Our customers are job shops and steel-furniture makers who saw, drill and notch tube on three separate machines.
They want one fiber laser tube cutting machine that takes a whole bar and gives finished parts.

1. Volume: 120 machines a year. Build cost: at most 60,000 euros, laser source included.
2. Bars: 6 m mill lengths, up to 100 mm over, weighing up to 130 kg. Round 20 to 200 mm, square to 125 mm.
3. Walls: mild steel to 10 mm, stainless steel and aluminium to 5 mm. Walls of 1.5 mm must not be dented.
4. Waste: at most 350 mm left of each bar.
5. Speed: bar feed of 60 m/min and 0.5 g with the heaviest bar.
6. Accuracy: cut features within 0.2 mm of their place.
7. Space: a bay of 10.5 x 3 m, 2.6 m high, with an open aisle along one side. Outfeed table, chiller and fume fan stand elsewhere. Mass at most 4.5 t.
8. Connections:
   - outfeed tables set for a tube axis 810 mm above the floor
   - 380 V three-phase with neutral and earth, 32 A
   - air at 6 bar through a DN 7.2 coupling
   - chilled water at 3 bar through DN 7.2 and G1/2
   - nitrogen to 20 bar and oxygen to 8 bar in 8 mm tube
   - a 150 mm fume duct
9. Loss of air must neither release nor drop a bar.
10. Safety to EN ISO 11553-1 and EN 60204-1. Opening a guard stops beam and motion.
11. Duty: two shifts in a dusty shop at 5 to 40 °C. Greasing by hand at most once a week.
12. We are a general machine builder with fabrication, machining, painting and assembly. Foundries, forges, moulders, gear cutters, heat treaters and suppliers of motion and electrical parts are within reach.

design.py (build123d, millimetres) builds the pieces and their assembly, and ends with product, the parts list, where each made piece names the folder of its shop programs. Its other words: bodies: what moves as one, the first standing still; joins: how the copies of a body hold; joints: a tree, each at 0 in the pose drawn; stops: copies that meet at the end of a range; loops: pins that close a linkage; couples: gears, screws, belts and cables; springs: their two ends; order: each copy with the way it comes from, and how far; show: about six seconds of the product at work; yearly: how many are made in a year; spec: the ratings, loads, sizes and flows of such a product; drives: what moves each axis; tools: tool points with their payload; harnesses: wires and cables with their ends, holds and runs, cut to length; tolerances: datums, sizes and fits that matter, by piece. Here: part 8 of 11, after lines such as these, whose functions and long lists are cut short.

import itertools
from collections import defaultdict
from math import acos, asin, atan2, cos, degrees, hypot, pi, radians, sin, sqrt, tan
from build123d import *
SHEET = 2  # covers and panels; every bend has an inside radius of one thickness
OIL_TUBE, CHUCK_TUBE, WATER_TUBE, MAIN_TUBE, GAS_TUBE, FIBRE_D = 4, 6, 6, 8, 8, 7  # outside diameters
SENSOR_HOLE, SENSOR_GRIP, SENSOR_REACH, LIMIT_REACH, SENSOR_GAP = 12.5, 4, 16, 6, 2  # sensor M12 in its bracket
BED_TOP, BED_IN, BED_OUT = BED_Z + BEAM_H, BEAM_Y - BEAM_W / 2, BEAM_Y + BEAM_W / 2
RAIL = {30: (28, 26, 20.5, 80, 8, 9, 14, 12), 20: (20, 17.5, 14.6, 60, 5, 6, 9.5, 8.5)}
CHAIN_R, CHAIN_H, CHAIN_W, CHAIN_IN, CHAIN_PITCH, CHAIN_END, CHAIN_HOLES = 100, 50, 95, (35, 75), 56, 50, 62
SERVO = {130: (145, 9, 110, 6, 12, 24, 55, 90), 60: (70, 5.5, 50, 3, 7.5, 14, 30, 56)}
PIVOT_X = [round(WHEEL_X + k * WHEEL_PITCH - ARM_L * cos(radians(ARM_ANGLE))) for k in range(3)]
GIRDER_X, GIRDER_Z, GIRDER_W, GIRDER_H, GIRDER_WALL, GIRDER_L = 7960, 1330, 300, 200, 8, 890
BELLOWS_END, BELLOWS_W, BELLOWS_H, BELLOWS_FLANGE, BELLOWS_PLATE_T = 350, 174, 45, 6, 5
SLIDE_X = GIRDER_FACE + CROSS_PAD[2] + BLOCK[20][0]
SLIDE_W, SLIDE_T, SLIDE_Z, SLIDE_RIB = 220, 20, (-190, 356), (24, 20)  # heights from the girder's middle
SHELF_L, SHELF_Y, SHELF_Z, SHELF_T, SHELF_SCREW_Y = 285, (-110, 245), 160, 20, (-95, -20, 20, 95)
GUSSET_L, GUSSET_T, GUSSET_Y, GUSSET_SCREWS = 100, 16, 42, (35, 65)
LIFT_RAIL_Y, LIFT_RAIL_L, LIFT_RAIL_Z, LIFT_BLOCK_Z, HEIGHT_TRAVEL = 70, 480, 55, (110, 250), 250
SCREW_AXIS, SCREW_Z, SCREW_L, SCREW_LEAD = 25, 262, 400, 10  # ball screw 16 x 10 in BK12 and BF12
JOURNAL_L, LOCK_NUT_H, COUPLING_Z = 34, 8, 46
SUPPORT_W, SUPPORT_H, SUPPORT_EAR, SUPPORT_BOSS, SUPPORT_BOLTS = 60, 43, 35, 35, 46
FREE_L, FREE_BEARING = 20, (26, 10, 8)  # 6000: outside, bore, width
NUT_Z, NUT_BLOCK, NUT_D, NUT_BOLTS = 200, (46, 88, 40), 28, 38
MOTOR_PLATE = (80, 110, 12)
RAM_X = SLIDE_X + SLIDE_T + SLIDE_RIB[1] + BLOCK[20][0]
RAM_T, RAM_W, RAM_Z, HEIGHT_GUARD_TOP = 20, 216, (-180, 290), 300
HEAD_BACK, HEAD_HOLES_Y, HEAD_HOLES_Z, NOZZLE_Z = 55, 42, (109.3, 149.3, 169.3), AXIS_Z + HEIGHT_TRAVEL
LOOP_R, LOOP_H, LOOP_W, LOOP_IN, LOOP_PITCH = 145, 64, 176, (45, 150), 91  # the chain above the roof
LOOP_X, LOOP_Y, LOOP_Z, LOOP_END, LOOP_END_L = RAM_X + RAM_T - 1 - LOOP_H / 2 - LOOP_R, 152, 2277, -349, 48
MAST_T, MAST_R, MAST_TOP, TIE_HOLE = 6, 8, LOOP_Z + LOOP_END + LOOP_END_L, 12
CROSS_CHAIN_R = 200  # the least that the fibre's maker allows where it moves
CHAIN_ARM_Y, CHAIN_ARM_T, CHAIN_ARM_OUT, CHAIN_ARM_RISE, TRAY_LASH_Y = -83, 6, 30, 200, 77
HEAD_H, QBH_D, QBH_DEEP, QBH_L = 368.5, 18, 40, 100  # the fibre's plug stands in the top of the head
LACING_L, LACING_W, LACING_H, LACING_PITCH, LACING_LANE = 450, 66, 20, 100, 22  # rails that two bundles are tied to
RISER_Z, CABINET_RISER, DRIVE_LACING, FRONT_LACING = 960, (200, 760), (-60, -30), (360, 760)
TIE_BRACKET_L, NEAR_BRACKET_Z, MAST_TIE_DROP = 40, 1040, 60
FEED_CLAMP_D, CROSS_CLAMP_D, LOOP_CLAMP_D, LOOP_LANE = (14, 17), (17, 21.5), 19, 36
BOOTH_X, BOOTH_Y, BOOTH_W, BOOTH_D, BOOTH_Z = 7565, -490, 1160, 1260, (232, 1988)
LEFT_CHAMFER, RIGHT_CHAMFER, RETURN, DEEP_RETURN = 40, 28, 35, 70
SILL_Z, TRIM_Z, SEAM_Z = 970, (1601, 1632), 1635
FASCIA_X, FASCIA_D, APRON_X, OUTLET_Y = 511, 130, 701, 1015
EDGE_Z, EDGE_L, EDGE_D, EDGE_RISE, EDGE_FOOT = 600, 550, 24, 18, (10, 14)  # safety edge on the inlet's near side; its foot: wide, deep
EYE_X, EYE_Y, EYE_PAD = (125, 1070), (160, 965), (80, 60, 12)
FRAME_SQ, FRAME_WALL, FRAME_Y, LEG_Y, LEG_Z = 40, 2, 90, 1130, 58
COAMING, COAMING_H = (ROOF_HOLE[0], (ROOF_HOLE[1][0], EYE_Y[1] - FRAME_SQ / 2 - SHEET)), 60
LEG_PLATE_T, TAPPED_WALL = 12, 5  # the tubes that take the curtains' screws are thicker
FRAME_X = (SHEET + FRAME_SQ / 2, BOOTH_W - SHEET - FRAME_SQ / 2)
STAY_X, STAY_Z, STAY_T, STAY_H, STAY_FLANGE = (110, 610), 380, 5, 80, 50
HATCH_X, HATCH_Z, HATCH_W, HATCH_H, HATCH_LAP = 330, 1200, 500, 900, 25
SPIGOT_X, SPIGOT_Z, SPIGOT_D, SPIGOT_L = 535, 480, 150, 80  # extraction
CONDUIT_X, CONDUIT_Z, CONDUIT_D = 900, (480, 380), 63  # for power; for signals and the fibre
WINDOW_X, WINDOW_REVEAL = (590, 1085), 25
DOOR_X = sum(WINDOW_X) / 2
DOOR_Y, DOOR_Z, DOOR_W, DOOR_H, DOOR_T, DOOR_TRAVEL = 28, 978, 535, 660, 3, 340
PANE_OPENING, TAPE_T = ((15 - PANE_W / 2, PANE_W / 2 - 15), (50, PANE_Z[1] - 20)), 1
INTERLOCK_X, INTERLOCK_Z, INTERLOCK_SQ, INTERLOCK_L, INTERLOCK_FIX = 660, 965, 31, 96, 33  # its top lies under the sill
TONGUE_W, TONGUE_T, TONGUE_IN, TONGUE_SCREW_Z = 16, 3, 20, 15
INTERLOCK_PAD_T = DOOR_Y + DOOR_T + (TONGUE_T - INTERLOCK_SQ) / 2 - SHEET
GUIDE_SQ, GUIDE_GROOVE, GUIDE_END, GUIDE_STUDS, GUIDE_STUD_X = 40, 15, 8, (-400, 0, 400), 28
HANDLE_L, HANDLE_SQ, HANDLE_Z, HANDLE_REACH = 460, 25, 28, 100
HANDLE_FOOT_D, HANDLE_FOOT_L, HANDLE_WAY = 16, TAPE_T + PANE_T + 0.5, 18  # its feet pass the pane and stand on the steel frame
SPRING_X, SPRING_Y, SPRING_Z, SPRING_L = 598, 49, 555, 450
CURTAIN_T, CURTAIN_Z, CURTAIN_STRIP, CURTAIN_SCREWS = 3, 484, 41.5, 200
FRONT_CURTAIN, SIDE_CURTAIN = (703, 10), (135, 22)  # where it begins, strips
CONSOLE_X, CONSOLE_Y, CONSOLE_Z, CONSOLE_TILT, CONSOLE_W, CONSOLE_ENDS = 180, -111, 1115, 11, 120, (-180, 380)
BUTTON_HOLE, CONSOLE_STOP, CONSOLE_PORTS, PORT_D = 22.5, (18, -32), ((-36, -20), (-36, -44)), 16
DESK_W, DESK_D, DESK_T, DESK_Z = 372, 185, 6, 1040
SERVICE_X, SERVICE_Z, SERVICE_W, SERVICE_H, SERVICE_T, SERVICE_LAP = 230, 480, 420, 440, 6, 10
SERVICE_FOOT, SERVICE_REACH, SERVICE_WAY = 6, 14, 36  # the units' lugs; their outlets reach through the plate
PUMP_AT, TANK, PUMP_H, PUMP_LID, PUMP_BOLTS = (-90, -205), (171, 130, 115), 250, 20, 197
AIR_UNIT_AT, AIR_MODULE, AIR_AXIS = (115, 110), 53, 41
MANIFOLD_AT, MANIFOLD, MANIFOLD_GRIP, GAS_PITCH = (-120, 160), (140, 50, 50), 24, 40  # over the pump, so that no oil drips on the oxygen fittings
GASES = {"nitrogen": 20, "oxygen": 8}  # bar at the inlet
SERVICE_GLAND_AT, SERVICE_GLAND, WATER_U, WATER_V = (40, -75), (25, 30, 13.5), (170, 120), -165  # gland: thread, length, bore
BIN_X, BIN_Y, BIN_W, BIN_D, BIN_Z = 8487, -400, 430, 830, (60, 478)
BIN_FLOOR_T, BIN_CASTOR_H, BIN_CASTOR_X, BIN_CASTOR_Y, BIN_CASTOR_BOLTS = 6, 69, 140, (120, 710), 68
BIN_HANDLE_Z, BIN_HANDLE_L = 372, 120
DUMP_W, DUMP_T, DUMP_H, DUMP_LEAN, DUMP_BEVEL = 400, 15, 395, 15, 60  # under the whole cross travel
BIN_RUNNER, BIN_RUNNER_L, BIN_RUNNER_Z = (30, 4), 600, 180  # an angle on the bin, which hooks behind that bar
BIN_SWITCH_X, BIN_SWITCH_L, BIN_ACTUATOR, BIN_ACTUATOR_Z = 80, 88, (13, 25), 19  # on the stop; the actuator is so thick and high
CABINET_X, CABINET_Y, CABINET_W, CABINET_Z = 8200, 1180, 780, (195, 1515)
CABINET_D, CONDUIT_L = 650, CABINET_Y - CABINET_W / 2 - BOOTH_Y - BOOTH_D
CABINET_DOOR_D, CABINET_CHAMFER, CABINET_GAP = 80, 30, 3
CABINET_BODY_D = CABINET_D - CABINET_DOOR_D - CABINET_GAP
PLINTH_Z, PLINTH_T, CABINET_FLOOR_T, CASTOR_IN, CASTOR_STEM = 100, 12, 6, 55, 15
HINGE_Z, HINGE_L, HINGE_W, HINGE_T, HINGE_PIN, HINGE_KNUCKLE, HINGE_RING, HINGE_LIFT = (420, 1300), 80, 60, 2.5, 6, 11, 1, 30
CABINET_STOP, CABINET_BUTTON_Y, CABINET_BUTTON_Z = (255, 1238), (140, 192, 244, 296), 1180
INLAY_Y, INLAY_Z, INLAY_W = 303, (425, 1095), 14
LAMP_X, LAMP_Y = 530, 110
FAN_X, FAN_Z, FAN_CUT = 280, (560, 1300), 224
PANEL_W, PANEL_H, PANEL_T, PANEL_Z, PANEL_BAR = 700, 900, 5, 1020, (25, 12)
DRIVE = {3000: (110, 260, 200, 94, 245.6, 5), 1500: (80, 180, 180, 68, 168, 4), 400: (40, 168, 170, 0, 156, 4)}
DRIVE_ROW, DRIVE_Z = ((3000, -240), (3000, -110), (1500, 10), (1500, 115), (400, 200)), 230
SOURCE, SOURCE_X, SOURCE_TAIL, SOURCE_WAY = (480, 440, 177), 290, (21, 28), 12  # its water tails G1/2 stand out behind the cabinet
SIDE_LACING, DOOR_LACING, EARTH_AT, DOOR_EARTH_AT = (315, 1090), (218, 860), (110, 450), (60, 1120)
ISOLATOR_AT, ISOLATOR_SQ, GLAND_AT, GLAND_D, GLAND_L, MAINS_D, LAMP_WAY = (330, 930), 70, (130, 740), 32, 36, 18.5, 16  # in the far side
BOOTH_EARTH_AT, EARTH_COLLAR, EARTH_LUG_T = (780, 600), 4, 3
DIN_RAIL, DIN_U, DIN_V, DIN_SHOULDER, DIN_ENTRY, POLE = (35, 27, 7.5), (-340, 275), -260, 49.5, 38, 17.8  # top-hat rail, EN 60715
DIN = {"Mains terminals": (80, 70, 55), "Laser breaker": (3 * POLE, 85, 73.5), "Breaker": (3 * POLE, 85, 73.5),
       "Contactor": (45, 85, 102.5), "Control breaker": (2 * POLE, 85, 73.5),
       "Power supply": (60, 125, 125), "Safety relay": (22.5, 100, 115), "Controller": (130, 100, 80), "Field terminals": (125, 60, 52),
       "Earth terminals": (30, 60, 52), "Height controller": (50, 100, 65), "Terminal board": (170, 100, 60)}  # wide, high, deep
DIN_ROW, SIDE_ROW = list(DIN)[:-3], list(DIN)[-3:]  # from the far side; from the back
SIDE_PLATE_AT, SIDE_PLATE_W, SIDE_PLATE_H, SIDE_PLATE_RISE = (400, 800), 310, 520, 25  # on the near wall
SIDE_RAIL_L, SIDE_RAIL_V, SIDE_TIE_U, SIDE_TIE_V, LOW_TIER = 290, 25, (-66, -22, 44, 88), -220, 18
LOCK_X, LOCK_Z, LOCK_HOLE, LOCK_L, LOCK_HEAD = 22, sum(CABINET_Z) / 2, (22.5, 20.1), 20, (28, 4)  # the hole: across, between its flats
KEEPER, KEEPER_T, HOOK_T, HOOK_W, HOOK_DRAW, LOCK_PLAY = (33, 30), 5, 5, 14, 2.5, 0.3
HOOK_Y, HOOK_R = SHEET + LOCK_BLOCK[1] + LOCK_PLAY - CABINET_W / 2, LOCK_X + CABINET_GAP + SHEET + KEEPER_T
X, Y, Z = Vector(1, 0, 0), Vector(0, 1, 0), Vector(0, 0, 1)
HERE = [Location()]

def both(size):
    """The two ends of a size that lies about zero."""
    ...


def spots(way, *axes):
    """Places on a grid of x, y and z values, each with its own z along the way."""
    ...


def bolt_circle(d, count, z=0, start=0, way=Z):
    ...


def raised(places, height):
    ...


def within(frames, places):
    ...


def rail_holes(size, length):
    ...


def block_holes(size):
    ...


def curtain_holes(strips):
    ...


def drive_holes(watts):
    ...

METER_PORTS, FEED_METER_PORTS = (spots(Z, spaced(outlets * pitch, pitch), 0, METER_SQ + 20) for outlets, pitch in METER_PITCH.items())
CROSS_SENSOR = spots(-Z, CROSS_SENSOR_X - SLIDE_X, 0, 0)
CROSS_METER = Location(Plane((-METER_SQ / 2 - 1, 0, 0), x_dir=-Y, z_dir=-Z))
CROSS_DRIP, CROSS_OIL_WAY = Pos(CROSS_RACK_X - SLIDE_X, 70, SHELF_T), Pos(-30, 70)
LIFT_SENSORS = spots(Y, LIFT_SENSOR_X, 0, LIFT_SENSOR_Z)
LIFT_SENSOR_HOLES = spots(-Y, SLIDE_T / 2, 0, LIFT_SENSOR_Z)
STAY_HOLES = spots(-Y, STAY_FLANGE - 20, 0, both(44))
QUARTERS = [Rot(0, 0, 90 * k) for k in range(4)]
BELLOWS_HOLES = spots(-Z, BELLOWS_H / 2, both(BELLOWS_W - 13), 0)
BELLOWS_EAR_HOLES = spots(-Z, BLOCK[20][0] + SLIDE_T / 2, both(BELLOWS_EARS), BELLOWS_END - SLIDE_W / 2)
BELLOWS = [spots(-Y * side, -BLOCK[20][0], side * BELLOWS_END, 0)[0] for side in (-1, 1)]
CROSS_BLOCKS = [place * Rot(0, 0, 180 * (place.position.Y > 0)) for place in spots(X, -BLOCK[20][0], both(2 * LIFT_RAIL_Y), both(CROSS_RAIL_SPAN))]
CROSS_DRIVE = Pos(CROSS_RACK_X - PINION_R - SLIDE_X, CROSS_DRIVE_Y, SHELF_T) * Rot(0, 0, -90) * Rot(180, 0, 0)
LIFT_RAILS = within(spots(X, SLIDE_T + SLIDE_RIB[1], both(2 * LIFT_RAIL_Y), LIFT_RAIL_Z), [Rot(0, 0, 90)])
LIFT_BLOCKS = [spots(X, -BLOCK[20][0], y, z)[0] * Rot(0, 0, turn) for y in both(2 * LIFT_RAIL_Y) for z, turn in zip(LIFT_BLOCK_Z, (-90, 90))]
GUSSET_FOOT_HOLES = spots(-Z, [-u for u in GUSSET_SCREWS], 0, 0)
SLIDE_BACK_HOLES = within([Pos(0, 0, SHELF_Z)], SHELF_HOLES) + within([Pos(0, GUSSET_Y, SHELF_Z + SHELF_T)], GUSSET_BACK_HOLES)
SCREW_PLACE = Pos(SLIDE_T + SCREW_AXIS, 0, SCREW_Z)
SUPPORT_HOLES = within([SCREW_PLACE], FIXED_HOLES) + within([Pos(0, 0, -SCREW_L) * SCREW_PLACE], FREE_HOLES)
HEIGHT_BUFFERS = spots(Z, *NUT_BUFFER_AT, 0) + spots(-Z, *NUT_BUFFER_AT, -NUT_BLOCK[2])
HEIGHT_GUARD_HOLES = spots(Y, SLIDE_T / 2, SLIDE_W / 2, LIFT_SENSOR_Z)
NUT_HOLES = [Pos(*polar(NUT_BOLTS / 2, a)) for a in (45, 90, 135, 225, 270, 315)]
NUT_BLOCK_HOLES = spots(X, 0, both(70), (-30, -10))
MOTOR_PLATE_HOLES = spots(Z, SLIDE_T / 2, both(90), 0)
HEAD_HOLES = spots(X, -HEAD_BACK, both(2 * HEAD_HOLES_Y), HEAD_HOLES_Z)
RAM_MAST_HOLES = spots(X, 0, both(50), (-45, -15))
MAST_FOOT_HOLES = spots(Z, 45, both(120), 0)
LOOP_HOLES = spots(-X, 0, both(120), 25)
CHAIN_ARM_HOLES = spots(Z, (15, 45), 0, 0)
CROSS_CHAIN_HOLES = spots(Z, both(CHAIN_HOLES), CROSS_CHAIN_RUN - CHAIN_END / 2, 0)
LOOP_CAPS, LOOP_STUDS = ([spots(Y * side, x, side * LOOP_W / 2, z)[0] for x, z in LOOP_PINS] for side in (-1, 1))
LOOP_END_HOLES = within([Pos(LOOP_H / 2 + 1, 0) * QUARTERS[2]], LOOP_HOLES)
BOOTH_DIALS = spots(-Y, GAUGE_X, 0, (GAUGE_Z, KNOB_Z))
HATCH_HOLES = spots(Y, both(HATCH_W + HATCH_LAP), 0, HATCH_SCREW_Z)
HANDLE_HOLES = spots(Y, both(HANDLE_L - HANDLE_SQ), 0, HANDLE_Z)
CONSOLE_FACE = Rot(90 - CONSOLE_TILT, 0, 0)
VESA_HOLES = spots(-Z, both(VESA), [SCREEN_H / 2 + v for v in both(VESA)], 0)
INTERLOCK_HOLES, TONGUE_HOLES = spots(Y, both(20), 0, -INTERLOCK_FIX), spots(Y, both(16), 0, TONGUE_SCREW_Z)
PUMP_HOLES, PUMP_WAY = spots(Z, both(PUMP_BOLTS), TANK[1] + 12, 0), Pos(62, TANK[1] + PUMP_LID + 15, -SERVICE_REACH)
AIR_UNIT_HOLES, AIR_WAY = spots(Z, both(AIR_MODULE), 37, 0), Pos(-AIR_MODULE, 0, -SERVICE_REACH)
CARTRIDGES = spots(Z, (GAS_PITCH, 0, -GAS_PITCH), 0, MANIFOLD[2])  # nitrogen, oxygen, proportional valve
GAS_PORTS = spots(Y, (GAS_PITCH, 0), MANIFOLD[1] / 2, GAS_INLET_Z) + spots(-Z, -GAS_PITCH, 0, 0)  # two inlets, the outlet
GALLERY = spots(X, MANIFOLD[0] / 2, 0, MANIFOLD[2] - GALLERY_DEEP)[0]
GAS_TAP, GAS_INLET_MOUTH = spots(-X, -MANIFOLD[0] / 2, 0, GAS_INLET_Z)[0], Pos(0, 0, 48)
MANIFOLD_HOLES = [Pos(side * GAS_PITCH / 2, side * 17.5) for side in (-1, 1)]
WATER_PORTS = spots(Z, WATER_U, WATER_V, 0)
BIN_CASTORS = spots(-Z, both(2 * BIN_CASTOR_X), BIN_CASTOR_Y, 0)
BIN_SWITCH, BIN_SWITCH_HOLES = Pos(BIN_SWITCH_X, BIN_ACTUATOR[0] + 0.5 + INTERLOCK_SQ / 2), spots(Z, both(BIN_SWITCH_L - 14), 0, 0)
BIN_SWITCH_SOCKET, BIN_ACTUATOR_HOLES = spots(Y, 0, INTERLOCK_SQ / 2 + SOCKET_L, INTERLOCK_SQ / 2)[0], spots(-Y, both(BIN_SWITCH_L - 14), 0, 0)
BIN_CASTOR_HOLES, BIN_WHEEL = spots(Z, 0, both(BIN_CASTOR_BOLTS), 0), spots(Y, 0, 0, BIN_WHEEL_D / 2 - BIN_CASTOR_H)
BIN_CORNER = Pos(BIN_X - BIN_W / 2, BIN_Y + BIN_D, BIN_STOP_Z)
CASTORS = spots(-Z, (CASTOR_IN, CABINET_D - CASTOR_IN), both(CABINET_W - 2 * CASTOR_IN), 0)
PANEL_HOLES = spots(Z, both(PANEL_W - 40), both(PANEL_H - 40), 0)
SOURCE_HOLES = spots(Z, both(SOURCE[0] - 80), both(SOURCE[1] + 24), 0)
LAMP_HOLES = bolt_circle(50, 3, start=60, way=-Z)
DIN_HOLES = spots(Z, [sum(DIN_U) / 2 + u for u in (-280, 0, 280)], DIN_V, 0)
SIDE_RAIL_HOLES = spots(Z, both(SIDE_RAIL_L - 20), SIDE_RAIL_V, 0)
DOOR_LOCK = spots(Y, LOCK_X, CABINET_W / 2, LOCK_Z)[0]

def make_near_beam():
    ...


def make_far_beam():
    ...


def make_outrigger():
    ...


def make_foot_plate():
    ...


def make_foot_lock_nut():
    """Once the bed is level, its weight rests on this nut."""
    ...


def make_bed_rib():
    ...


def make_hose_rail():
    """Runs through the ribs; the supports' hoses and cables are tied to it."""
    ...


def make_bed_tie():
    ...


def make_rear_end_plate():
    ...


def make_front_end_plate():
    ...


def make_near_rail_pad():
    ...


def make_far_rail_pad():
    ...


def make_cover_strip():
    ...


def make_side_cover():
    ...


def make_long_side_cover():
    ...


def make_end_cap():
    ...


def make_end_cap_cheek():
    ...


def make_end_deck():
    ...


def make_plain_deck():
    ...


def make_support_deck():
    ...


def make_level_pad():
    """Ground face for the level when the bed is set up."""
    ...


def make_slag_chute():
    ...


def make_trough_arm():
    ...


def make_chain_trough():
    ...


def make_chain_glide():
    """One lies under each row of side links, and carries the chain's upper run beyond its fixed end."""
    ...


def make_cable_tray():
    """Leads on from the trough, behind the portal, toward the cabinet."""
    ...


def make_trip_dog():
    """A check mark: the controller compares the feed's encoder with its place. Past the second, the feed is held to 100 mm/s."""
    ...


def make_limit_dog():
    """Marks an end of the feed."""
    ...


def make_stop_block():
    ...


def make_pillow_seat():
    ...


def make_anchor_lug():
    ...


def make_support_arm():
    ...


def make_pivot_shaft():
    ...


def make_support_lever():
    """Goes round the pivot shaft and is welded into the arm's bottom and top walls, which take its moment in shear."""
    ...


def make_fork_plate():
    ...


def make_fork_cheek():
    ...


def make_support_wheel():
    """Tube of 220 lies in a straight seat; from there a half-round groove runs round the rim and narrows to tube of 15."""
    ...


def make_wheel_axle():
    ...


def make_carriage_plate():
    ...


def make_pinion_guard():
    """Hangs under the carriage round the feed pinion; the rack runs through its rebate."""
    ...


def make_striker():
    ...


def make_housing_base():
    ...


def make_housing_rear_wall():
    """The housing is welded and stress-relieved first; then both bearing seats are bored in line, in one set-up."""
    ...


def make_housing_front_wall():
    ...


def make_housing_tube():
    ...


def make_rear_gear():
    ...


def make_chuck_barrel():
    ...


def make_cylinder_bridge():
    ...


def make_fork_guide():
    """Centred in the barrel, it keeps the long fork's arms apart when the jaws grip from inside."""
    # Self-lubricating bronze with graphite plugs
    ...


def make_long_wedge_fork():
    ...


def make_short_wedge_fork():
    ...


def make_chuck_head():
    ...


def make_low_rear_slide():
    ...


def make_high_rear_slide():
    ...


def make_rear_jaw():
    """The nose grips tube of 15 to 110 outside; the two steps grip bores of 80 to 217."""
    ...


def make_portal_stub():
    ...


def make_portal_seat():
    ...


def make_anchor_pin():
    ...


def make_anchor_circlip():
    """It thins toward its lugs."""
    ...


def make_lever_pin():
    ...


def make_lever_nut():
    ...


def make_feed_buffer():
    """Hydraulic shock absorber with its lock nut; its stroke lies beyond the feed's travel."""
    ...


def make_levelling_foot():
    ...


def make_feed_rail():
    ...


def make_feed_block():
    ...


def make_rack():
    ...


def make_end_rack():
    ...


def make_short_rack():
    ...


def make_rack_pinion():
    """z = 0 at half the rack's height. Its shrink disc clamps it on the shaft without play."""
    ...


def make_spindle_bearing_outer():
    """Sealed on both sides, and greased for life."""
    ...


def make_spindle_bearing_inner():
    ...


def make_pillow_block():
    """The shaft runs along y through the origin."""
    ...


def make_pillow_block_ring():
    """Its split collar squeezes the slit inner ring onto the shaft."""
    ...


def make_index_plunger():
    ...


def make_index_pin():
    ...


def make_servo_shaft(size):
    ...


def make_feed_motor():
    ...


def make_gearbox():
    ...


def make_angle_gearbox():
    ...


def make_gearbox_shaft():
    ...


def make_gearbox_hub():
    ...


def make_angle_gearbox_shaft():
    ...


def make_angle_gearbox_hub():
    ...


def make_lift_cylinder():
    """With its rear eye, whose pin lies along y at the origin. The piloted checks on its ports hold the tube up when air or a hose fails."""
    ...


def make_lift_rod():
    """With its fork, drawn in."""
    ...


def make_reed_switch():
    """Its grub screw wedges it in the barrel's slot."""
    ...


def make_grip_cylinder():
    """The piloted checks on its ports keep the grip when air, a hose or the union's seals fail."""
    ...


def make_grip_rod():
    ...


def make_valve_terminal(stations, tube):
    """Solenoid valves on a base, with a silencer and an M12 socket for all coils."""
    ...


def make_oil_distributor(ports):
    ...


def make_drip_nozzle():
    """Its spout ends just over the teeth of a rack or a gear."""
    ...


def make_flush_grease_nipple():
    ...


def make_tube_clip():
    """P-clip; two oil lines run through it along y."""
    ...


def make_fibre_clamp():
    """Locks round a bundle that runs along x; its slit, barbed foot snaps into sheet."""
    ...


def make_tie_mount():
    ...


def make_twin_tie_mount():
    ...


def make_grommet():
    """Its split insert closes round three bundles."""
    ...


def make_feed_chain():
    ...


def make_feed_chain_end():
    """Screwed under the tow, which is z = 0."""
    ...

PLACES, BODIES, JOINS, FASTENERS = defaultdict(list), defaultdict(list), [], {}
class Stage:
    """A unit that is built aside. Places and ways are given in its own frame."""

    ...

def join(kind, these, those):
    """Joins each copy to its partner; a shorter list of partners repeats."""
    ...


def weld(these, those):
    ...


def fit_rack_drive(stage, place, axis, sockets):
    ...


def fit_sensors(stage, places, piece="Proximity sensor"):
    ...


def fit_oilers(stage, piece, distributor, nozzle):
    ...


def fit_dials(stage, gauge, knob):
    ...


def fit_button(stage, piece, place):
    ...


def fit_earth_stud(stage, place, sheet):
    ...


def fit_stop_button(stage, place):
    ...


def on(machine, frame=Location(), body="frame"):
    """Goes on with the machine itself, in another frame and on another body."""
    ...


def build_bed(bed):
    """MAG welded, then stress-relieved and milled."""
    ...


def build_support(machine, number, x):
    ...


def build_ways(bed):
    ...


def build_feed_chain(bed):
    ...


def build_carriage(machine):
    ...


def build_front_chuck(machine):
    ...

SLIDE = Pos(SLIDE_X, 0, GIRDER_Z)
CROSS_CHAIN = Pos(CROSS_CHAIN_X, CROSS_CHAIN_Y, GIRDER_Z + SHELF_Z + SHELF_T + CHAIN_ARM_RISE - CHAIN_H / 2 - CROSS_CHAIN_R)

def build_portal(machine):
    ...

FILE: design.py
def build_height_screw():
    screw = Stage("height screw", SLIDE * SCREW_PLACE, "height screw")
    place = Pos(0, 0, NUT_Z - SCREW_Z)
    spindle, _ = screw.unit([("Ball screw", Location()), ("Ball nut", place, "height slide")], Z)
    screw.put("Nut block", place, -Z, SCREW_L, "height slide")
    screw.screws("Cap", 5, 20, within([place], NUT_HOLES), 10, "height slide")
    screw.put("Slide buffer", within([place], HEIGHT_BUFFERS), travel=25, body="height slide")
    fixed = Location(Plane((0, 0, 0), x_dir=Y, z_dir=-Z))
    free = Pos(0, 0, -SCREW_L - FREE_L / 2) * fixed
    screw.unit([("Fixed support", fixed, "cross slide"), ("Fixed support bearing", fixed)], Z, 70)
    screw.put("Screw lock nut", Pos(0, 0, JOURNAL_L))
    join("press", screw.unit([("Free support", free, "cross slide"), ("Free support bearing", free)], -Z)[1], spindle)
    join("clamp", screw.put("Screw coupling", Pos(0, 0, COUPLING_Z)) * 2, [spindle, "Height motor shaft-1"])
    return screw

def build_slides(machine):
    saddle, shelf = Stage("cross slide", SLIDE, "cross slide"), Pos(0, 0, SHELF_Z)
    gusset = shelf * Pos(0, GUSSET_Y, SHELF_T)
    saddle.put("Drive shelf", shelf)
    fit_sensors(saddle, within([shelf], CROSS_SENSOR))
    fit_oilers(saddle, "Oil distributor", shelf * CROSS_METER, shelf * CROSS_DRIP)
    saddle.put("Shelf gusset", gusset)
    saddle.screws("Cap", 8, 25, within([gusset], GUSSET_FOOT_HOLES), SHELF_T - 9)
    saddle.put("Cross slide", HERE, X)
    saddle.screws("Cap", 8, 25, SLIDE_BACK_HOLES, SLIDE_T - 9)
    cross = on(machine, SLIDE, "cross slide")
    cross.take(saddle, X, 300)
    cross.screws("Cap", 5, 16, within(CROSS_BLOCKS, block_holes(20)), 11)
    fit_rack_drive(cross, shelf * CROSS_DRIVE, "cross", 0)
    cross.put("Cross bellows", BELLOWS, X, body="frame")
    cross.screws("Button", 5, 10, within(BELLOWS, BELLOWS_HOLES), BELLOWS_PLATE_T, "frame")
    cross.screws("Button", 5, 16, within(BELLOWS, BELLOWS_EAR_HOLES), BELLOWS_FLANGE)
    cross.put("Height rail", LIFT_RAILS)
    cross.screws("Cap", 5, 20, within(LIFT_RAILS, rail_holes(20, LIFT_RAIL_L)), RAIL[20][1] - RAIL[20][7])
    ram = on(machine, Pos(RAM_X, 0, GIRDER_Z), "height slide")
    for pair in (LIFT_BLOCKS[::2], LIFT_BLOCKS[1::2]):
        ram.put("Height block", pair, Z, 300)
    side = Pos(0, -SLIDE_W / 2)
    limits = Stage("height limits", SLIDE * side, "cross slide")
    limits.put("Sensor bracket")
    fit_sensors(limits, LIFT_SENSORS)
    cross.take(limits, -Y)
    cross.screws("Cap", 6, 16, within([side], LIFT_SENSOR_HOLES), SENSOR_GRIP)
    cross.put("Height guard", HERE, [Y * 2, X * 150])
    cross.screws("Button", 6, 12, HEIGHT_GUARD_HOLES, SHEET)
    cross.take(build_height_screw(), X, 80)
    cross.screws("Cap", 6, 50, SUPPORT_HOLES, SUPPORT_EAR)
    top = Pos(0, 0, SLIDE_Z[1])
    cross.put("Height motor plate", top)
    cross.screws("Cap", 8, 30, within([top], MOTOR_PLATE_HOLES), MOTOR_PLATE[2])
    motor = top * Pos(SLIDE_T + SCREW_AXIS, 0, MOTOR_PLATE[2]) * Rot(0, 0, -90) * Rot(180, 0, 0)
    cross.unit([("Height motor", motor), ("Height motor shaft", motor, "height screw")], Z)
    cross.screws("Cap", 5, 16, within([motor], bolt_circle(SERVO[60][0], 4, 0, 45, -Z)), SERVO[60][4])
    ram.put("Height slide", HERE, X)
    ram.screws("Cap", 5, 16, within(LIFT_BLOCKS, block_holes(20)), 11)
    ram.screws("Cap", 6, 25, within([Pos(0, 0, NUT_Z)], NUT_BLOCK_HOLES), RAM_T - 7)
    head = Pos(RAM_T + HEAD_BACK, 0, NOZZLE_Z - GIRDER_Z)
    ram.put("Cutting head", head, X)
    ram.screws("Cap", 6, 25, within([head], HEAD_HOLES), 12)
    ram.put("Nozzle", head, -Z, 10)
    arm = shelf * Pos(-SHELF_L, CHAIN_ARM_Y, SHELF_T)
    cross.put("Cross chain arm", arm)
    cross.screws("Cap", 6, 16, within([arm], CHAIN_ARM_HOLES), CHAIN_ARM_T)
    chain = on(machine, CROSS_CHAIN * Rot(0, 180, 0), cross.body)
    chain.put("Cross chain", QUARTERS[1], X, 120)
    chain.screws("Cap", 6, 16, raised(CROSS_CHAIN_HOLES, -CROSS_CHAIN_R - CHAIN_H / 2), (CHAIN_H - CHAIN_IN[0]) / 2)
    mast = shelf * Pos(LOOP_X - LOOP_R - LOOP_H / 2 - SLIDE_X, LOOP_Y, SHELF_T)
    cross.put("Fixed chain mast", mast)
    cross.screws("Cap", 8, 20, within([mast], MAST_FOOT_HOLES), MAST_T)
    loop = on(machine, Pos(LOOP_X, LOOP_Y, LOOP_Z), "cross slide")
    end = Pos(LOOP_R, 0, LOOP_END)
    loop.unit([("Height chain", Location()), ("Height chain end", end, ram.body), *(("Chain pin", place) for place in LOOP_CAPS)], Z)
    loop.screws("Cap", 8, 16, within([Pos(-LOOP_R - LOOP_H / 2, 0, LOOP_END)], LOOP_HOLES), MAST_T)
    foot = Pos(RAM_T, 0, RAM_Z[1])
    mast = Stage("moving mast", ram.frame * foot, ram.body)
    bracket = spots(-X, 0, LOOP_Y + LOOP_LANE - LACING_LANE / 2, LOOP_Z + LOOP_END - MAST_TIE_DROP - GIRDER_Z - RAM_Z[1])[0] * QUARTERS[3]
    weld(mast.put("Moving chain mast"), mast.put("Tie bracket", bracket))
    ram.take(mast, X)
    ram.screws("Cap", 6, 20, within([foot], RAM_MAST_HOLES), MAST_T)
    loop.screws("Cap", 8, 16, within([end], LOOP_END_HOLES), MAST_T, ram.body)
    join("clamp", ram.put("Fibre plug", head * Pos(0, 0, HEAD_H)), "Cutting head-1")


BOOTH = Pos(BOOTH_X, BOOTH_Y, 0)
SERVICE = Location(Plane((SERVICE_X, BOOTH_D + SERVICE_T, SERVICE_Z), x_dir=-X, z_dir=Y))
INTERLOCK = Pos(INTERLOCK_X, SHEET + INTERLOCK_PAD_T, INTERLOCK_Z)


def build_enclosure(machine):
    """The panels are plug-welded to the tube frame, and stitched to each other."""
    booth, sill, rail_z = Stage("enclosure", BOOTH), Pos(0, 0, SILL_Z), BOOTH_Z[1] - FRAME_SQ / 2
    bars = booth.put("Roof bar", spots(X, SHEET + FRAME_SQ, EYE_Y[0], rail_z))
    rails = weld(booth.put("Roof rail", spots(Y, FRAME_X, FRAME_Y, rail_z), Z), bars)
    bars += booth.put("Roof bar", spots(X, SHEET + FRAME_SQ, EYE_Y[1], rail_z), Z)
    weld(rails, bars[1])
    legs = weld(booth.put("Enclosure leg", spots(Z, FRAME_X, LEG_Y, LEG_Z), Y), rails)
    weld(booth.put("Leg plate", spots(Z, FRAME_X, LEG_Y, LEG_Z), -Z), legs)
    curtain_z = SILL_Z + FRAME_SQ / 2
    side_rail = weld(booth.put("Sill rail", spots(Y, FRAME_X[1], FRAME_Y, curtain_z), -Y), legs[1])
    weld(booth.put("Curtain rail", spots(X, FRONT_CURTAIN[0], FRAME_Y + FRAME_SQ / 2 + CURTAIN_T, curtain_z), -X), side_rail)
    roof = booth.put("Roof", Pos(0, 0, BOOTH_Z[1]))
    weld(rails + bars, roof)
    for half in QUARTERS[::2]:
        weld(booth.put("Roof coaming", Pos(*(sum(span) / 2 for span in COAMING), BOOTH_Z[1]) * half, -Z), roof)
    eyes = spots(Z, EYE_X, EYE_Y, BOOTH_Z[1] + SHEET)
    weld(booth.put("Eye pad", eyes), roof)
    left = weld(weld(booth.put("Left wall", sill, -X), legs), rails)
    right = weld(weld(booth.put("Right wall", sill * Pos(BOOTH_W, 0), X), legs[1]), side_rail)
    upper = weld(weld(booth.put("Upper right wall", Pos(BOOTH_W, 0, SEAM_Z), X), legs[1]), rails[1])
    back = booth.put("Back wall", sill * Pos(0, BOOTH_D), Y)
    weld(left + right + upper + roof, back)
    weld(booth.put("Extraction spigot", spots(Y, SPIGOT_X, BOOTH_D, SPIGOT_Z)), back)
    weld(booth.put("Hatch strip", spots(Z, [HATCH_X + x for x in both(HATCH_W + HATCH_LAP)], BOOTH_D - SHEET, HATCH_Z), -Y), back)
    weld(booth.put("Service plate", SERVICE), back)
    fit_earth_stud(booth, spots(-Y, BOOTH_EARTH_AT[0], BOOTH_D - SHEET, BOOTH_EARTH_AT[1])[0] * QUARTERS[3], back)
    front = booth.put("Front panel", sill, -Y, 80)
    weld(left + roof, front)
    header = booth.put("Fascia header", Pos(FASCIA_X, 0, TRIM_Z[1]), -Y, 140)
    weld(front + roof + upper, header)
    trim = weld(booth.put("Fascia trim", Pos(FASCIA_X, 0, TRIM_Z[0]), -Y, 140), header)
    jambs = booth.put("Left jamb", sill * Pos(FASCIA_X, 0), -Y) + booth.put("Right jamb", sill * Pos(WINDOW_X[1], 0), -Y, 140)
    weld(weld(jambs, trim), front + right)
    stays = spots(Z, STAY_X, -BOOTH_Y - BED_OUT, STAY_Z)
    weld(booth.put("Enclosure stay", stays, Y), front)
    weld(booth.put("Long boss", spots(Y, SPRING_X, SHEET, SPRING_Z), travel=200), front)
    weld(booth.put("Interlock pad", INTERLOCK, Y, 200), front)
    weld(booth.put("Lacing rail", spots(Y, FRONT_LACING[0], SHEET, FRONT_LACING[1]), travel=200), front)
    desk = build_console(booth, front)
    booth.put("Lifting eye", raised(eyes, EYE_PAD[2]))
    booth.put("Leg nut", spots(-Z, FRAME_X, LEG_Y, LEG_Z - LEG_PLATE_T))
    booth.put("Enclosure foot", spots(Z, FRAME_X, LEG_Y, 0), -Z, 70)
    build_door(booth, jambs, *header)
    fit_dials(booth, *BOOTH_DIALS)
    side = Location(Plane((FRAME_X[1] - FRAME_SQ / 2, SIDE_CURTAIN[0] + SIDE_CURTAIN[1] * CURTAIN_STRIP, curtain_z), x_dir=-Y, z_dir=-X))
    for name, place, strips in (("Front", spots(-Y, FRONT_CURTAIN[0], FRAME_Y + CURTAIN_T, curtain_z)[0], FRONT_CURTAIN[1]), ("Side", side, SIDE_CURTAIN[1])):
        for layer in (place, place * Pos(strips * CURTAIN_STRIP, 0, 2 * CURTAIN_T) * Rot(0, 180, 0)):
            booth.put(f"{name} curtain", layer, -Z)
        booth.put(f"{name} curtain strip", raised([place], 2 * CURTAIN_T), travel=20)
        booth.screws("Button", 5, 16, within([place], spots(Z, curtain_holes(strips), 0, 0)), 2 * CURTAIN_T + SHEET)
    machine.take(booth, Z, 2350)
    fitted = on(machine, BOOTH)
    for stay in stays:
        fitted.screws("Cap", 10, 16, within([stay], STAY_HOLES), STAY_T)
    build_services(on(machine, BOOTH * SERVICE))
    join("clamp", fitted.put("Safety edge", Pos(SHEET / 2, DEEP_RETURN, EDGE_Z), [Y * 20, -X * 60]), front)
    hatch = Pos(HATCH_X, BOOTH_D, HATCH_Z)
    fitted.put("Rear hatch", hatch, Y)
    fitted.screws("Button", 5, 10, within([hatch], HATCH_HOLES), SHEET)
    for piece, x in (("Keyboard", -33), ("Mouse", 148)):
        join("rests", fitted.put(piece, desk * Pos(x, -DESK_D / 2 - 20, DESK_T), -Y, 200), "Keyboard shelf-1")


def build_services(wall):
    """The gas manifold is built and leak-tested aside."""
    for piece, place in zip(("Water coupling", "Flow switch", "Service gland"), (*WATER_PORTS, Pos(SERVICE_GLAND_AT))):
        wall.put(piece, place)
    gas = Stage("gas manifold", wall.frame * Pos(MANIFOLD_AT))
    gas.put("Gas manifold")
    gas.put("Gas check valve", GAS_PORTS[:-1])
    gas.put("Gas fitting", GAS_PORTS[-1])
    gas.put("Gallery plug", GALLERY)
    gas.put("Pressure transmitter", GAS_TAP)
    gas.put("Proportional valve", CARTRIDGES[-1])
    for name, place in zip(GASES, CARTRIDGES):
        gas.unit([("Gas valve", place), ("Gas valve poppet", place, f"{name} valve")], Z)
    wall.take(gas, Z)
    wall.screws("Cap", 6, 30, within([Pos(MANIFOLD_AT)], MANIFOLD_HOLES), MANIFOLD_GRIP)
    for piece, at, holes in (("Oil pump", PUMP_AT, PUMP_HOLES), ("Air unit", AIR_UNIT_AT, AIR_UNIT_HOLES)):
        wall.put(piece, Pos(at))
        wall.screws("Cap", 6, 12, within([Pos(at)], holes), SERVICE_FOOT)


def build_console(booth, front):
    origin = Pos(CONSOLE_X, CONSOLE_Y, CONSOLE_Z)
    console = on(booth, BOOTH * origin)
    wrap = weld(console.put("Console", HERE, -Y), front)
    for side in (-1, 1):
        weld(weld(console.put("Console cheek", Pos(side * (CONSOLE_W - SHEET) / 2, 0), X * side), wrap), front)
    desk = Pos(0, (DESK_Z - CONSOLE_Z) * tan(radians(CONSOLE_TILT)), DESK_Z - CONSOLE_Z)
    rib = weld(console.put("Keyboard rib", desk, -Y), wrap)
    weld(weld(console.put("Keyboard shelf", desk, -Y), rib), wrap)
    console.unit([("Monitor", CONSOLE_FACE), ("Monitor screen", CONSOLE_FACE)], -Y)
    console.screws("Cap", 4, 10, within([CONSOLE_FACE], VESA_HOLES), SHEET)
    fit_stop_button(console, CONSOLE_FACE * Pos(CONSOLE_STOP))
    for port in CONSOLE_PORTS:
        fit_button(console, "Data socket", CONSOLE_FACE * Pos(port))
    return origin * desk


def build_door(booth, jambs, header):
    middle = DOOR_Z + (DOOR_H + DOOR_TRAVEL) / 2
    guides = [Pos(DOOR_X, SHEET, middle) * Rot(0, turn, 0) * Pos(DOOR_W / 2 + 0.5 - GUIDE_GROOVE, 0) for turn in (180, 0)]
    for guide, jamb in zip(guides, jambs):
        studs = within([guide], spots(Y, GUIDE_STUD_X, 0, GUIDE_STUDS))
        weld(booth.put("Guide stud", studs, [Y * 200, -X * 100]), [header if stud.position.Z > TRIM_Z[1] else jamb for stud in studs])
    door = Stage("door", BOOTH * Pos(DOOR_X, DOOR_Y, DOOR_Z), "door")
    frame = door.put("Door frame")
    weld(door.put("Short boss", spots(Y, SPRING_X - DOOR_X, DOOR_T, SPRING_Z + SPRING_L - DOOR_Z)), frame)
    tape = join("glue", door.put("Window tape", HERE, -Y), frame)
    join("glue", door.put("Door window", Pos(0, -TAPE_T), -Y), tape)
    for guide, way in zip(guides, (-X, X)):
        on(door, BOOTH).put("Door guide", guide, way)
    booth.take(door, [Y * 35, -X * 460, -Z * 60, Y * 300])
    booth.put("Guide nut", within(guides, spots(Y, GUIDE_STUD_X, GUIDE_SQ / 2, GUIDE_STUDS)), travel=25)
    leaf = on(booth, door.frame, "door")
    leaf.put("Door handle", Pos(0, -HANDLE_FOOT_L, HANDLE_Z), -Y)
    leaf.screws("Cap", 8, 20, HANDLE_HOLES, DOOR_T)
    tongue = Pos(INTERLOCK_X - DOOR_X, DOOR_T)
    leaf.put("Interlock tongue", tongue, [Y * 30, -Z * 100, Y * 200])
    leaf.screws("Cap", 4, 6, within([tongue], TONGUE_HOLES), TONGUE_T)  # four turns in the frame, with thread lock, carry a pull of 30 N
    booth.put("Interlock", INTERLOCK, [-Z * 30, Y * 200])
    booth.screws("Cap", 4, 40, within([INTERLOCK], INTERLOCK_HOLES), INTERLOCK_SQ)
    spring = Pos(SPRING_X, SPRING_Y + 5, SPRING_Z)
    booth.unit([("Gas spring", spring), ("Gas spring rod", spring, "door")], Y)
    for z, body in ((0, "frame"), (SPRING_L, "door")):
        booth.screws("Cap", 8, 20, spots(Y, SPRING_X, SPRING_Y, SPRING_Z + z), 10, body, [Y * 150])


def build_bin(machine):
    box = Stage("scrap bin", Pos(BIN_X, BIN_Y, BIN_CASTOR_H), "bin")
    wall = box.put("Bin wall")
    floor = weld(box.put("Bin floor", HERE, -Z), wall)
    back = weld(weld(box.put("Bin back", Pos(0, BIN_D), Y), wall), floor)
    weld(box.put("Beam dump", Pos(SHEET - BIN_W / 2 + DUMP_H * tan(radians(DUMP_LEAN)), -BIN_Y, BIN_FLOOR_T) * Rot(0, -DUMP_LEAN, 0), Z, 420), floor)
    weld(box.put("Bin runner", Pos(-BIN_W / 2 - BIN_RUNNER[0], BIN_D - 2 * SHEET, BIN_RUNNER_Z - BIN_CASTOR_H), -X), back)
    corner, actuator = on(box, BIN_CORNER, "bin"), Pos(BIN_SWITCH_X, 0, BIN_ACTUATOR_Z)
    corner.put("Bin actuator", actuator, Y)
    corner.screws("Button", 5, 10, within([actuator], BIN_ACTUATOR_HOLES), SHEET)
    for place in BIN_CASTORS:
        box.unit([(piece, Pos(place.position) * QUARTERS[1]) for piece in ("Bin castor", "Bin castor wheel")], -Z)
    box.screws("Button", 6, 8, within(BIN_CASTORS, BIN_CASTOR_HOLES), 2)
    handle = Pos(0, 0, BIN_HANDLE_Z - BIN_CASTOR_H)
    box.put("Bin handle", handle, -Y)
    box.screws("Button", 6, 12, within([handle], spots(Y, both(BIN_HANDLE_L), 0, 0)), SHEET)
    stop = on(machine, BIN_CORNER)
    stop.put("Bin interlock", BIN_SWITCH)
    stop.screws("Cap", 4, 40, within([BIN_SWITCH], BIN_SWITCH_HOLES), INTERLOCK_SQ)
    machine.take(box, -Y, 950)


CABINET, CONDUITS = Pos(CABINET_X, CABINET_Y, 0), ("Cable conduit", "Signal conduit")
HINGES = within(spots(Y, CABINET_BODY_D + CABINET_GAP / 2, CABINET_W / 2, HINGE_Z), [QUARTERS[2]])
PANEL = CABINET * spots(X, SHEET + PANEL_BAR[1] + PANEL_T, 0, PANEL_Z)[0]
SIDE_PLATE = Location(Plane((SIDE_PLATE_AT[0], SHEET + SIDE_PLATE_RISE - CABINET_W / 2, SIDE_PLATE_AT[1]), x_dir=-X, z_dir=Y))


def build_panel():
    """The devices slide onto the rail; the terminal strips at its ends are clamped, and hold the row."""
    board = Stage("mounting plate", PANEL)
    sheet = weld(board.put("Mounting plate", Pos(0, 0, -PANEL_T)), board.put("Lacing rail", Pos(DRIVE_LACING)))
    rail, edge = board.put("Top-hat rail"), DIN_U[1] - 5
    board.screws("Button", 5, 6, DIN_HOLES, 1)
    for piece in DIN_ROW:
        device = board.put(piece, Pos(edge - DIN[piece][0] / 2, DIN_V), -X, round(edge - DIN_U[0]) + 10)
        edge -= DIN[piece][0]
        if "terminals" in piece:
            join("clamp", device, rail)
    join("glue", board.put("Wiring duct", travel=140), sheet)
    return board


def build_side_rail():
    row, edge = Stage("side rail", CABINET * SIDE_PLATE), sum(DIN[piece][0] for piece in SIDE_ROW) / 2
    rail = row.put("Side rail")
    for piece in SIDE_ROW:
        device = row.put(piece, Pos(edge - DIN[piece][0] / 2, SIDE_RAIL_V), -X, SIDE_RAIL_L)
        edge -= DIN[piece][0]
        if "erminal" in piece:
            join("clamp", device, rail)
    return row

def build_cabinet(machine):
    cabinet, (low, top) = Stage("cabinet", CABINET), CABINET_Z
    base = cabinet.put("Plinth base", Pos(0, 0, PLINTH_Z))
    plinth = weld(cabinet.put("Plinth", Pos(0, 0, PLINTH_Z + PLINTH_T)) + cabinet.put("Plinth back", Pos(0, 0, PLINTH_Z + PLINTH_T), -X), base)
    floor = cabinet.put("Cabinet floor", Pos(0, 0, low))
    shell = cabinet.put("Cabinet shell", Pos(0, 0, low))
    weld(plinth + shell, floor)
    weld(cabinet.put("Cabinet roof", Pos(0, 0, top)), shell)
    weld(floor + shell, cabinet.put("Cabinet sill", Pos(CABINET_BODY_D, 0, low), X, 100))
    weld(cabinet.put("Side plate", SIDE_PLATE, [Y * 60, X * CABINET_D]), shell)
    weld(cabinet.put("Door keeper", Pos(CABINET_BODY_D - SHEET, KEEPER_T - CABINET_W / 2, LOCK_Z), [Y * 40, X * 40]), shell)
    panel = spots(X, SHEET + PANEL_BAR[1], 0, PANEL_Z)
    weld(cabinet.put("Mounting bar", spots(X, SHEET, both(PANEL_W - 40), PANEL_Z)), shell)
    weld(cabinet.put("Lacing rail", spots(Y, CABINET_RISER[0], SHEET - CABINET_W / 2, CABINET_RISER[1])[0] * QUARTERS[3], [Y * 60, X * CABINET_D]), shell)
    far_side = [spots(-Y, x, CABINET_W / 2 - SHEET, z)[0] for x, z in (SIDE_LACING, EARTH_AT, GLAND_AT)]
    weld(cabinet.put("Lacing rail", far_side[0], [-Y * 60, X * CABINET_D]), shell)
    fit_earth_stud(cabinet, far_side[1] * QUARTERS[1], shell)
    weld(cabinet.put("Hinge frame leaf", HINGES, Y), shell)
    for place in raised(CASTORS, -PLINTH_Z):
        cabinet.unit([("Cabinet castor", place), ("Cabinet castor wheel", place * spots(Y, 28, 0, PLINTH_Z - 25)[0])], -Z)
    lamp = Pos(LAMP_X, LAMP_Y, top + SHEET)
    cabinet.unit([("Signal lamp", lamp), ("Signal lamp lens", lamp)], Z)
    cabinet.screws("Cap", 4, 10, within([lamp], LAMP_HOLES), SHEET, way=[-Z * 50, X * CABINET_D])
    cabinet.take(build_panel(), X, CABINET_D)
    cabinet.screws("Cap", 8, 16, within(panel, PANEL_HOLES), PANEL_T)
    for watts, u in DRIVE_ROW:
        place = within(panel, [Pos(u, DRIVE_Z, PANEL_T)])
        cabinet.put({3000: "Large", 1500: "Medium", 400: "Small"}[watts] + " servo drive", place, travel=CABINET_D)
        cabinet.screws("Cap", DRIVE[watts][5], 10, within(place, drive_holes(watts)), 4)
    cabinet.put("Laser source", Pos(SOURCE_X, 0, low), [X * 32, Z * 40, X * CABINET_D])
    cabinet.screws("Button", 6, 12, within([Pos(SOURCE_X, 0, low)], SOURCE_HOLES), 3, way=[Z * 50, X * CABINET_D])
    cabinet.take(build_side_rail(), [Y * 20, X * CABINET_D])
    cabinet.screws("Button", 5, 6, within([SIDE_PLATE], SIDE_RAIL_HOLES), 1, way=[Y * 90, X * CABINET_D])
    join("glue", cabinet.put("Door seal", Pos(CABINET_BODY_D, 0, low + CABINET_GAP), X, 100), shell)
    switch, gland = (spots(Y, x, CABINET_W / 2, z)[0] for x, z in (ISOLATOR_AT, GLAND_AT))
    cabinet.put("Isolator", switch, [-Y * 60, X * CABINET_D])
    cabinet.put("Isolator handle", switch)
    cabinet.put("Mains gland", gland)
    cabinet.put("Mains gland nut", far_side[2])
    for piece, z in zip(("Filter fan", "Outlet filter"), FAN_Z):
        join("snap", cabinet.put(piece, spots(Y, FAN_X, CABINET_W / 2, z), travel=120), shell)
    door = Stage("cabinet door", CABINET * Pos(CABINET_D - CABINET_DOOR_D, 0), "cabinet door")
    pan = door.put("Cabinet door", Pos(0, 0, low))
    weld(door.put("Lock block", spots(Y, LOCK_X, SHEET - CABINET_W / 2, LOCK_Z), [Y * 40, -X * 60]), pan)
    weld(door.put("Cabinet door cap", spots(Z, 0, 0, low + CABINET_GAP) + spots(-Z, 0, 0, top + SHEET), -X, 90), pan)
    weld(on(door, CABINET, door.body).put("Hinge door leaf", HINGES, Y), pan)
    rail, stud = (spots(-X, CABINET_DOOR_D - SHEET, *place)[0] for place in (DOOR_LACING, DOOR_EARTH_AT))
    weld(door.put("Lacing rail", rail * QUARTERS[3]), pan)
    fit_earth_stud(door, stud, pan)
    join("glue", door.put("Door inlay", Pos(CABINET_DOOR_D, INLAY_Y, INLAY_Z[0]), X), pan)
    latch = on(door, door.frame * spots(Y, LOCK_X, HOOK_Y, LOCK_Z)[0], "cabinet lock")
    latch.put("Lock hook", HERE, -X)
    latch.put("Lock spindle", travel=CABINET_W)
    join("snap", door.unit([("Door lock", DOOR_LOCK), ("Door lock barrel", DOOR_LOCK, latch.body)], Y)[0], pan)
    fit_stop_button(door, spots(X, CABINET_DOOR_D, *CABINET_STOP)[0])
    for place in spots(X, CABINET_DOOR_D, CABINET_BUTTON_Y, CABINET_BUTTON_Z):
        fit_button(door, "Push button", place)
    wall, side = BOOTH_Y + BOOTH_D, CABINET_Y - CABINET_W / 2
    for piece, place in zip(CONDUITS, spots(Y, BOOTH_X + CONDUIT_X, wall, CONDUIT_Z)):
        machine.put(piece, place)
    machine.take(cabinet, Y)
    machine.put("Conduit nut", spots(-Y, BOOTH_X + CONDUIT_X, wall - SHEET, CONDUIT_Z) + spots(Y, BOOTH_X + CONDUIT_X, side + SHEET, CONDUIT_Z), travel=40)
    machine.take(door, [Z * 32, X * 100])


MACHINE = Stage("machine")
build_bed(MACHINE)
for count, pivot_x in enumerate(PIVOT_X, 1):
    build_support(MACHINE, count, pivot_x)
for build in (build_ways, build_feed_chain, build_carriage, build_front_chuck, build_portal, build_slides, build_enclosure, build_bin, build_cabinet):
    build(MACHINE)


def copies(piece, shape):
    return [place * shape for place in PLACES[piece]]


if __name__ == "__main__":
    assembly = Compound(children=[
        *copies("Near beam", make_near_beam()),  # Near beam
        *copies("Bed rib", make_bed_rib()),  # Bed rib
        *copies("Hose rail", make_hose_rail()),  # Hose rail
        *copies("Far beam", make_far_beam()),  # Far beam
        *copies("Outrigger", make_outrigger()),  # Outrigger
        *copies("Bed tie", make_bed_tie()),  # Bed tie
        *copies("Rear end plate", make_rear_end_plate()),  # Rear end plate
        *copies("Front end plate", make_front_end_plate()),  # Front end plate
        *copies("Foot plate", make_foot_plate()),  # Foot plate
        *copies("Near rail pad", make_near_rail_pad()),  # Near rail pad
        *copies("Far rail pad", make_far_rail_pad()),  # Far rail pad
        *copies("Cover strip", make_cover_strip()),  # Cover strip
        *copies("Pillow seat", make_pillow_seat()),  # Pillow seat
        *copies("Anchor lug", make_anchor_lug()),  # Anchor lug
        *copies("Portal stub", make_portal_stub()),  # Portal stub
        *copies("Portal seat", make_portal_seat()),  # Portal seat
        *copies("Cable tray", make_cable_tray()),  # Cable tray
        *copies("Trough arm", make_trough_arm()),  # Trough arm
        *copies("Foot lock nut", make_foot_lock_nut()),  # Foot lock nut
        *copies("Levelling foot", make_levelling_foot()),  # Levelling foot
        *copies("Lift valves", make_valve_terminal(3, MAIN_TUBE)),  # Lift valves
        *copies("Support arm", make_support_arm()),  # Support arm
        *copies("Pivot shaft", make_pivot_shaft()),  # Pivot shaft
        *copies("Support lever", make_support_lever()),  # Support lever
        *copies("Fork plate", make_fork_plate()),  # Fork plate
        *copies("Fork cheek", make_fork_cheek()),  # Fork cheek
        *copies("Support wheel", make_support_wheel()),  # Support wheel
        *copies("Wheel axle", make_wheel_axle()),  # Wheel axle
        *copies("Index plunger", make_index_plunger()),  # Index plunger
        *copies("Index pin", make_index_pin()),  # Index pin
        *copies("Pillow block", make_pillow_block()),  # Pillow block
        *copies("Pillow block ring", make_pillow_block_ring()),  # Pillow block ring
        *copies("Lift cylinder", make_lift_cylinder()),  # Lift cylinder
        *copies("Lift rod", make_lift_rod()),  # Lift rod
        *copies("Reed switch", make_reed_switch()),  # Reed switch
        *copies("Anchor pin", make_anchor_pin()),  # Anchor pin
        *copies("Anchor circlip", make_anchor_circlip()),  # Anchor circlip
        *copies("Lever pin", make_lever_pin()),  # Lever pin
        *copies("Lever nut", make_lever_nut()),  # Lever nut
        *copies("End deck", make_end_deck()),  # End deck
        *copies("Support deck", make_support_deck()),  # Support deck
        *copies("Plain deck", make_plain_deck()),  # Plain deck
        *copies("Level pad", make_level_pad()),  # Level pad
        *copies("Slag chute", make_slag_chute()),  # Slag chute
        *copies("Feed rail", make_feed_rail()),  # Feed rail
        *copies("Rack", make_rack()),  # Rack
        *copies("End rack", make_end_rack()),  # End rack
        *copies("Short rack", make_short_rack()),  # Short rack
        *copies("Side cover", make_side_cover()),  # Side cover
        *copies("Long side cover", make_long_side_cover()),  # Long side cover
        *copies("End cap", make_end_cap()),  # End cap
        *copies("End cap cheek", make_end_cap_cheek()),  # End cap cheek
        *copies("Chain trough", make_chain_trough()),  # Chain trough
        *copies("Chain glide", make_chain_glide()),  # Chain glide
        *copies("Trip dog", make_trip_dog()),  # Trip dog
        *copies("Limit dog", make_limit_dog()),  # Limit dog
        *copies("Feed chain", make_feed_chain()),  # Feed chain
        *copies("Feed chain end", make_feed_chain_end()),  # Feed chain end
        *copies("Feed block", make_feed_block()),  # Feed block
        *copies("Stop block", make_stop_block()),  # Stop block
        *copies("Feed buffer", make_feed_buffer()),  # Feed buffer
        *copies("Carriage plate", make_carriage_plate()),  # Carriage plate
        *copies("Pinion guard", make_pinion_guard()),  # Pinion guard
        *copies("Striker", make_striker()),  # Striker
        *copies("Grip valves", make_valve_terminal(2, CHUCK_TUBE)),  # Grip valves
        *copies("Oil distributor", make_oil_distributor(METER_PORTS)),  # Oil distributor
        *copies("Carriage oil distributor", make_oil_distributor(FEED_METER_PORTS)),  # Carriage oil distributor
        *copies("Drip nozzle", make_drip_nozzle()),  # Drip nozzle
        *copies("Tube clip", make_tube_clip()),  # Tube clip
        *copies("Fibre clamp", make_fibre_clamp()),  # Fibre clamp
        *copies("Tie mount", make_tie_mount()),  # Tie mount
        *copies("Twin tie mount", make_twin_tie_mount()),  # Twin tie mount
        *copies("Grommet", make_grommet()),  # Grommet
        *copies("Gearbox", make_gearbox()),  # Gearbox
        *copies("Gearbox shaft", make_gearbox_shaft()),  # Gearbox shaft
        *copies("Gearbox hub", make_gearbox_hub()),  # Gearbox hub
        *copies("Angle gearbox", make_angle_gearbox()),  # Angle gearbox
        *copies("Angle gearbox shaft", make_angle_gearbox_shaft()),  # Angle gearbox shaft
        *copies("Angle gearbox hub", make_angle_gearbox_hub()),  # Angle gearbox hub
        *copies("Rack pinion", make_rack_pinion()),  # Rack pinion
        *copies("Feed motor", make_feed_motor()),  # Feed motor
        *copies("Feed motor shaft", make_servo_shaft(130)),  # Feed motor shaft
        *copies("Housing base", make_housing_base()),  # Housing base
        *copies("Housing rear wall", make_housing_rear_wall()),  # Housing rear wall
        *copies("Housing front wall", make_housing_front_wall()),  # Housing front wall
        *copies("Housing tube", make_housing_tube()),  # Housing tube
        *copies("Spindle bearing outer", make_spindle_bearing_outer()),  # Spindle bearing outer
        *copies("Spindle bearing inner", make_spindle_bearing_inner()),  # Spindle bearing inner
        *copies("Grip cylinder", make_grip_cylinder()),  # Grip cylinder
        *copies("Grip rod", make_grip_rod()),  # Grip rod
        *copies("Long wedge fork", make_long_wedge_fork()),  # Long wedge fork
        *copies("Short wedge fork", make_short_wedge_fork()),  # Short wedge fork
        *copies("Cylinder bridge", make_cylinder_bridge()),  # Cylinder bridge
        *copies("Fork guide", make_fork_guide()),  # Fork guide
        *copies("Chuck head", make_chuck_head()),  # Chuck head
        *copies("Low rear slide", make_low_rear_slide()),  # Low rear slide
        *copies("High rear slide", make_high_rear_slide()),  # High rear slide
        *copies("Flush grease nipple", make_flush_grease_nipple()),  # Flush grease nipple
        *copies("Rear jaw", make_rear_jaw()),  # Rear jaw
        *copies("Chuck barrel", make_chuck_barrel()),  # Chuck barrel
        *copies("Rear gear", make_rear_gear()),  # Rear gear
